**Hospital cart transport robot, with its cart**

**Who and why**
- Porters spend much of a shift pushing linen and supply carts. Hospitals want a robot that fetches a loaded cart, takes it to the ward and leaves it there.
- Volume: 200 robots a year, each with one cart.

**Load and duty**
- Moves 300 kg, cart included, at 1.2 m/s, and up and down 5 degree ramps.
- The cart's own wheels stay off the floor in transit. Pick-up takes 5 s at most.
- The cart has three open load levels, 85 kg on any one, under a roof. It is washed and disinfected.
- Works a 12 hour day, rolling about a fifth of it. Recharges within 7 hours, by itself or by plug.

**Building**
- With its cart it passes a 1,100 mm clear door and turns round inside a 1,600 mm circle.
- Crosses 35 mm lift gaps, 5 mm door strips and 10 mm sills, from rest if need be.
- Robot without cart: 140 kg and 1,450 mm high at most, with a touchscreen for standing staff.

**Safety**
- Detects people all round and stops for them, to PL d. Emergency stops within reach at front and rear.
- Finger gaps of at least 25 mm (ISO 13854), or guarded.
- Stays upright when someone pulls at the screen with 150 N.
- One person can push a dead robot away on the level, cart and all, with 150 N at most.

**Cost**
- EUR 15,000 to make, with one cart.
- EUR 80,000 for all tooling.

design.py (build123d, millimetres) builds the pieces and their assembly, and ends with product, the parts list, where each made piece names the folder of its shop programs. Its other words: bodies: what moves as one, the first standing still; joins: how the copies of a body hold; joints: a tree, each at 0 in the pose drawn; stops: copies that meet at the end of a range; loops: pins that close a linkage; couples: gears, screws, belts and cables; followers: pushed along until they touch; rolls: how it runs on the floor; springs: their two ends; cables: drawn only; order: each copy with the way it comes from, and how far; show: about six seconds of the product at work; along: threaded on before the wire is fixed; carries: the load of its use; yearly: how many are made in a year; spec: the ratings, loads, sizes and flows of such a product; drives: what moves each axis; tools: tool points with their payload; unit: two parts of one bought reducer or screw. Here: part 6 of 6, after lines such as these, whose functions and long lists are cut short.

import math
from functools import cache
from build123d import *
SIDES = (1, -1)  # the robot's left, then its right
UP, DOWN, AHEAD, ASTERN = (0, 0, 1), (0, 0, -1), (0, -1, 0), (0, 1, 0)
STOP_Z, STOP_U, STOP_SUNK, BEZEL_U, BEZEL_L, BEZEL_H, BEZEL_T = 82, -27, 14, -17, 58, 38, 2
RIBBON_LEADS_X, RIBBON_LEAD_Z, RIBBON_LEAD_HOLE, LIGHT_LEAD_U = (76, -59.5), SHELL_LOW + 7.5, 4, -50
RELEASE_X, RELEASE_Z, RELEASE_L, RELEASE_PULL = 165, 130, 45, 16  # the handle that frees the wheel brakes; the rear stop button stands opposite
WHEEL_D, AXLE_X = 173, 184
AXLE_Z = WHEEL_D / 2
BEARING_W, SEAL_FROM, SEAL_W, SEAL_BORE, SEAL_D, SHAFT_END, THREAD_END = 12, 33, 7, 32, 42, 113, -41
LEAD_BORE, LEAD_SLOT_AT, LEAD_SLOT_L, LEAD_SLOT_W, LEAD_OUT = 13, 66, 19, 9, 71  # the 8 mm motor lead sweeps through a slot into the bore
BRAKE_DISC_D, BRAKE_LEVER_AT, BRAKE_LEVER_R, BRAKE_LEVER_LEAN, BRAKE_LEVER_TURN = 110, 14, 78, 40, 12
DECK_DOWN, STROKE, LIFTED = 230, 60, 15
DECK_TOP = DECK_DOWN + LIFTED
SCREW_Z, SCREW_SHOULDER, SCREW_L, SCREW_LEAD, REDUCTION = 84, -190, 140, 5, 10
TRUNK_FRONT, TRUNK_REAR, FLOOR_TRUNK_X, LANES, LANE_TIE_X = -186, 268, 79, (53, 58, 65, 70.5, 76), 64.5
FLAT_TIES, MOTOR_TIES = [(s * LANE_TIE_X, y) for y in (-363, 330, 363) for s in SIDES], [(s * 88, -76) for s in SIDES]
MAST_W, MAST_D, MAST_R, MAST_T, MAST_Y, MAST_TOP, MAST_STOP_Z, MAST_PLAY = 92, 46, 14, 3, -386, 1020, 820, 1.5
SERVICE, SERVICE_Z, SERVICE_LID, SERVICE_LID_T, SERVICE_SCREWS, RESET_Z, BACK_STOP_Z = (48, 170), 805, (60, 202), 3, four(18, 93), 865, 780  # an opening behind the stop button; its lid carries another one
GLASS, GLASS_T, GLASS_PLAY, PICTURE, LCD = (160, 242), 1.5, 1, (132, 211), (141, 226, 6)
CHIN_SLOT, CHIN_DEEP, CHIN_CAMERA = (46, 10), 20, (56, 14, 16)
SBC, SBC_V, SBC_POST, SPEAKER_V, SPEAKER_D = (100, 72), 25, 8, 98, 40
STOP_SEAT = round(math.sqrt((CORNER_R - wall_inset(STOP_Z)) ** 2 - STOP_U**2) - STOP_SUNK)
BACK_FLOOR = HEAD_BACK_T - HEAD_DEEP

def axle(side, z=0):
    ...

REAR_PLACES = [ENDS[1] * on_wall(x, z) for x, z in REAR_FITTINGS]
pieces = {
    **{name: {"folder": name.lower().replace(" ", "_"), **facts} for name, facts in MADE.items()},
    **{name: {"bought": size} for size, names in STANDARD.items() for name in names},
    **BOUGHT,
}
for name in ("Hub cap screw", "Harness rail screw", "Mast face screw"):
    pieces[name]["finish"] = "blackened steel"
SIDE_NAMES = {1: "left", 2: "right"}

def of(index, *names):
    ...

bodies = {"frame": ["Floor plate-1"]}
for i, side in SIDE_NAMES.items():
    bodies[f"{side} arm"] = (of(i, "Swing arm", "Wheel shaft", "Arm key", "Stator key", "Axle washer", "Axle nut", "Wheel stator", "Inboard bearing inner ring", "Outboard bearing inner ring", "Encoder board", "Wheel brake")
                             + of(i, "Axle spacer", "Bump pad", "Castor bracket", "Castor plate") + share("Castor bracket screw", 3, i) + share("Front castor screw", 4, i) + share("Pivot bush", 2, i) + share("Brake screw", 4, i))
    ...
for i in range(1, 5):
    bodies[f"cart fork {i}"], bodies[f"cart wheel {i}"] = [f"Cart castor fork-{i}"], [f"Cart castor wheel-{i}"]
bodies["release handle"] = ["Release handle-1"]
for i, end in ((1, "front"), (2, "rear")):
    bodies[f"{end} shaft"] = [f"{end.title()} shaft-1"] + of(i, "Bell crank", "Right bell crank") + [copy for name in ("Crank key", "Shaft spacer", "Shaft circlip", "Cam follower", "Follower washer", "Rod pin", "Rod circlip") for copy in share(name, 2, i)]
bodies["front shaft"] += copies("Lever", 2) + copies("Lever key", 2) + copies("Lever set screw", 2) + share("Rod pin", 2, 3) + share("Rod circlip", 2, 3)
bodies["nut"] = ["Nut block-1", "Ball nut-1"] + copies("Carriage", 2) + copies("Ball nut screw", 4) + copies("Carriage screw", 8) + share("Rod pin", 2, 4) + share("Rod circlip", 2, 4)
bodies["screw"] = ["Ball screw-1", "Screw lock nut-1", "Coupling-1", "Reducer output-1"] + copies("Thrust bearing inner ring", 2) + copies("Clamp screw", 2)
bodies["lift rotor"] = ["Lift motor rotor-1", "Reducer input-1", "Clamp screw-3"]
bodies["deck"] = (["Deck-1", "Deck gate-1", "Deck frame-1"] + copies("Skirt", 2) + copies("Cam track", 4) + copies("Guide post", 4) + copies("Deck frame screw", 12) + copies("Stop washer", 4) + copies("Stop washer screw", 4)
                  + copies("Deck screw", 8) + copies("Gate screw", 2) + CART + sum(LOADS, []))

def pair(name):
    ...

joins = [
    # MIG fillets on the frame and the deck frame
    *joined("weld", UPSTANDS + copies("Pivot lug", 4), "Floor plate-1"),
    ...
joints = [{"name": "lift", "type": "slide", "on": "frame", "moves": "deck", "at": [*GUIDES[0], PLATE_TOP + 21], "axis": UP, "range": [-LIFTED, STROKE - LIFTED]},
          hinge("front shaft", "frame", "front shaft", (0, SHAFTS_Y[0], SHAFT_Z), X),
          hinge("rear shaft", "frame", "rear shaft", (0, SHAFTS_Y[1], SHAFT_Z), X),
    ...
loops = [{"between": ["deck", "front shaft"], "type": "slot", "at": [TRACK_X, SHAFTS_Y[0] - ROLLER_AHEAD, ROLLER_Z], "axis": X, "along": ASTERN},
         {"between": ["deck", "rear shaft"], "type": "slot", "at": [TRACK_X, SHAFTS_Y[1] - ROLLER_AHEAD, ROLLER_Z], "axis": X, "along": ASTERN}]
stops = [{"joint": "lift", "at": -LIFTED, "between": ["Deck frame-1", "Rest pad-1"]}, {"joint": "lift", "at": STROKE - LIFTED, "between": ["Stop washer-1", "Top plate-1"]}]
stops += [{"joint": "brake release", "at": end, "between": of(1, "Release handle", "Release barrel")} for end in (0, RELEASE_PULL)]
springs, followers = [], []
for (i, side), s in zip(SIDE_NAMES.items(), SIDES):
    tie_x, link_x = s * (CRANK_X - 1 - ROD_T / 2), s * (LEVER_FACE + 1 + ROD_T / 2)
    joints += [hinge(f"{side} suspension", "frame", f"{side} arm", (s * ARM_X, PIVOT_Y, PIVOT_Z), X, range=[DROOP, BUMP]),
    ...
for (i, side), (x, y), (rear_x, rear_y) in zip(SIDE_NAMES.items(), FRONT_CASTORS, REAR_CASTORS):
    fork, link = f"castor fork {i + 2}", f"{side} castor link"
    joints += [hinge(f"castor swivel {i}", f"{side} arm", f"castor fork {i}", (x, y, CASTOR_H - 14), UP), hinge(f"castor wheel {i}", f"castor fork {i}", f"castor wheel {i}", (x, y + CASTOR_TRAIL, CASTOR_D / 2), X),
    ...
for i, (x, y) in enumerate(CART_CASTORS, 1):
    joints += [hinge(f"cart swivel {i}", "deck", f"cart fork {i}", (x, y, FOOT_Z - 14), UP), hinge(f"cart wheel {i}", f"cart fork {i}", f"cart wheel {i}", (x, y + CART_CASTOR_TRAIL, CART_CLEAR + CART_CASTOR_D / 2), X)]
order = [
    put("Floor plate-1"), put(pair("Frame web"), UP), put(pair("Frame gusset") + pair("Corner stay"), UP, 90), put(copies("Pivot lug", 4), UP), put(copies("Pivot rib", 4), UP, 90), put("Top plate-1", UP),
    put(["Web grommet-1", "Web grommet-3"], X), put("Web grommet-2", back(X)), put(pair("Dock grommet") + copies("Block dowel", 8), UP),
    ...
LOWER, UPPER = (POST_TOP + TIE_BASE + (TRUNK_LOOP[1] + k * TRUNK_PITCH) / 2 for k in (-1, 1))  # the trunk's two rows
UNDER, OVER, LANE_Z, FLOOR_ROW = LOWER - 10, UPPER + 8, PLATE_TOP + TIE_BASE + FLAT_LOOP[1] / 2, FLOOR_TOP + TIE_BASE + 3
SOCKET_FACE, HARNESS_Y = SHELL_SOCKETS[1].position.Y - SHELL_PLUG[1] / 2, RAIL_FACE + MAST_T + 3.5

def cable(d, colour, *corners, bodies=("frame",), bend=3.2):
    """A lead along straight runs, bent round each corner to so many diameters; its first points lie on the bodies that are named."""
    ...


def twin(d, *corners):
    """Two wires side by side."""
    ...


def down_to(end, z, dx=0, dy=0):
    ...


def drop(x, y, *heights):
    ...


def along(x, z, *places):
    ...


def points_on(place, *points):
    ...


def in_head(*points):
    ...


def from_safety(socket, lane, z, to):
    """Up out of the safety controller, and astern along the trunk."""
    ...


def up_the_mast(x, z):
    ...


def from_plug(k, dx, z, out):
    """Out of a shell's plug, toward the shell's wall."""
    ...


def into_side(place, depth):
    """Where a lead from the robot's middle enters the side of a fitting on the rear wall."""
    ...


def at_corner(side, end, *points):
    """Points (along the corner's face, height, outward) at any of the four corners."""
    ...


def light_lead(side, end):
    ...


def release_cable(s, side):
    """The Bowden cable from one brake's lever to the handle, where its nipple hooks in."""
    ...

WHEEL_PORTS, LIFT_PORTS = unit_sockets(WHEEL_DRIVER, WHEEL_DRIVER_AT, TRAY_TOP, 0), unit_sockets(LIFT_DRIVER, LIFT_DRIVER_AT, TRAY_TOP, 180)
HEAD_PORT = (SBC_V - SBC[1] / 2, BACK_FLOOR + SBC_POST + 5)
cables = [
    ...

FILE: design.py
    # in the shells, from their plugs
    *[cable(4, "yellow", *from_plug(0, s * 3.5, 141, 25 - 5 * s), (LANES[0] + 30 * s, -420, 153), *at_corner(s, -1, *[(u, z, STOP_SEAT - 24) for u, z in ((-75, 153), (-75, STOP_Z), (STOP_U - 7.5, STOP_Z))])) for s in SIDES],
    cable(4, "yellow", *from_plug(1, 3.5, 141, 30), into_side(REAR_PLACES[3], 22)),
    cable(3, "yellow", *from_plug(1, -3.5, 141, 24), (-20, 416, 150), (-110, 416, 150), into_side(REAR_PLACES[2], 22)),
    *[cable(4, "black", *from_plug(2, s * 3.5, 136, 39), *drop(s * 140, 426, 136, STOP_Z), into_side(place, 18)) for s, place in zip((-1, 1), REAR_PLACES)],
    *twin(1.4, *from_plug(0, 0, 135, 39), (RIBBON_LEADS_X[0], -428, RIBBON_LEAD_Z), (RIBBON_LEADS_X[0], -451.4, RIBBON_LEAD_Z)),
    *twin(1.4, *from_plug(1, 0, 135, 33), *drop(88, 428, 128, RIBBON_LEAD_Z), *along(-RIBBON_LEADS_X[1], RIBBON_LEAD_Z, 438, 452.4)),
    *[wire for end in (-1, 1) for s in SIDES for wire in twin(1.4, *light_lead(s, end))],
    # in the mast and the head, from the mast's plug
    cable(4, "yellow", *up_the_mast(0, BACK_STOP_Z - 7.5)),
    cable(4, "yellow", *drop(0, HARNESS_Y, BACK_STOP_Z + 7.5, MAST_STOP_Z - 7.5)),
    cable(3, "yellow", *up_the_mast(12, MAST_STOP_Z + 14), (0, HARNESS_Y + 4, RESET_Z - 7.5)),
    *[cable(5, colour, *up_the_mast(s * 18, 885), (s * 7, MAST_Y, 925), *in_head((s * 7, -54, HEAD_PORT[1] - 2), (s * 7, *HEAD_PORT))) for colour, s in (("red", -1), ("blue", 1))],
    *[cable(3, "black", *in_head((x, *HEAD_PORT), (x, -36, HEAD_PORT[1]), (x, -36, -GLASS_T - LCD[2]))) for x in (-28, -20)],
    cable(3, "black", *in_head((28, *HEAD_PORT), (28, -60, HEAD_PORT[1]), (20, -116, HEAD_PORT[1]), (20, -116, -CHIN_DEEP - CHIN_CAMERA[2] / 2))),
    *twin(1.4, *in_head((0, SBC_V + 22, HEAD_PORT[1] + 4), (0, SPEAKER_V - 25, HEAD_PORT[1] + 4), (0, SPEAKER_V - 8, BACK_FLOOR + 9))),
]
for (i, side), s, (x, y) in zip(SIDE_NAMES.items(), SIDES, MOTOR_TIES):
    port, on_arm = WHEEL_PORTS[i - 1], (f"{side} arm",)
    motor_lead = points_on(axle(s, LEAD_OUT), (32, 0), (-2.4, 0))
    cables.append(cable(8, "orange", *motor_lead, (x, 0, AXLE_Z - 2.4), (x, y + 16, 96), *drop(x, -122, 96, UNDER + 2), *down_to(port, UNDER + 2), bodies=on_arm * 4 + ("frame",)))
    for k, z, onward in ((1, 158, down_to(port, 158, 0, -8)), (-1, LOWER, from_safety(5 * (s < 0), 2 + 2 * s, LOWER, -116)[::-1])):
        lead = [(s * out, k * 5.2, AXLE_Z) for out in (AXLE_X + SHAFT_END, abs(x) - 3 * k)]
        cables.append(cable(2.5, "green", *lead, (x - 3 * s * k, y + 16, 103), *drop(x - 7 * s * k, -116, 103, z), *onward, bodies=on_arm + ("frame",), bend=7))
    brake_lead = [(s * out, 0, AXLE_Z + BRAKE_DISC_D / 2) for out in (AXLE_X, 150)]
    cables += [cable(3, "black", *brake_lead, (s * 120, 0, 158), (s * 60, port.Y + 8, 158), *down_to(port, 158, 0, 8), bodies=on_arm * 2 + ("frame",)), release_cable(s, side)]

WHEEL_SPEED = round(math.degrees(1200 / (WHEEL_D / 2)))  # 1.2 m/s
product = {
    "name": "Hospital cart transport robot",
    "yearly": 200,
    "pieces": pieces,
    "bodies": bodies,
    "joins": joins,
    "joints": joints,
    "stops": stops,
    "loops": loops,
    "couples": [{"follows": "screw", "drive": "nut", "ratio": 360 / SCREW_LEAD, "between": ["Ball screw-1", "Ball nut-1"], "unit": True},
                {"follows": "lift rotor", "drive": "screw", "ratio": REDUCTION, "between": ["Reducer input-1", "Reducer output-1"], "unit": True},
                *[{"follows": f"{side} brake lever", "drive": "brake release", "ratio": BRAKE_LEVER_TURN / RELEASE_PULL, "cable": True} for i, side in SIDE_NAMES.items()]],
    "followers": followers,
    "springs": springs,
    "rolls": {"along": AHEAD, "wheels": [["left wheel", "Tyre-1"], ["right wheel", "Tyre-2"], *[[f"castor wheel {i}", wheel] for i, wheel in enumerate(pair("Castor wheel") + pair("Sprung castor wheel"), 1)]]},
    "drives": [*[{"joint": f"{side} wheel", "by": of(i, "Wheel stator", "Wheel rotor"), "rated": 20, "peak": 50, "speed": WHEEL_SPEED, "brake": True} for i, side in SIDE_NAMES.items()],
               # 0.64 N m x 10 on a 5 mm lead at 80 % gives 6.4 kN; levers and cranks pass it on one to one within 4 %, and their bushes take a tenth
               {"joint": "lift", "by": ["Lift motor-1", "Lift motor rotor-1"], "rated": 5000, "peak": 9000, "speed": 20, "brake": True}],
    "tools": [{"on": "Deck-1", "at": [0, 0, DECK_TOP], "payload_kg": 300}],
    "cables": cables,
    "order": order,
    "show": [{"move": {"lift": STROKE - LIFTED}, "seconds": 2}, {"move": {"roll": 900}, "seconds": 2.5}, {"move": {"lift": 0}, "seconds": 2}],
    "carries": [{"on": ["Deck-1"], "newtons": 2940}, {"on": ["Shelf-2"], "newtons": 830}],
    # 115 kg of robot, and 55 kg estimated for the cart with its goods. It draws 175 W rolling loaded, 60 W standing awake and 20 W asleep between calls, with drives, lidars, screen and lights off:
    # the 768 Wh last 12 hours with a fifth in reserve if it rolls a fifth of the time, and 6 hours at half duty; it tops up at its dock between calls
    "spec": {"grams": 170000, "volts": 48, "run_hours": 12},
}
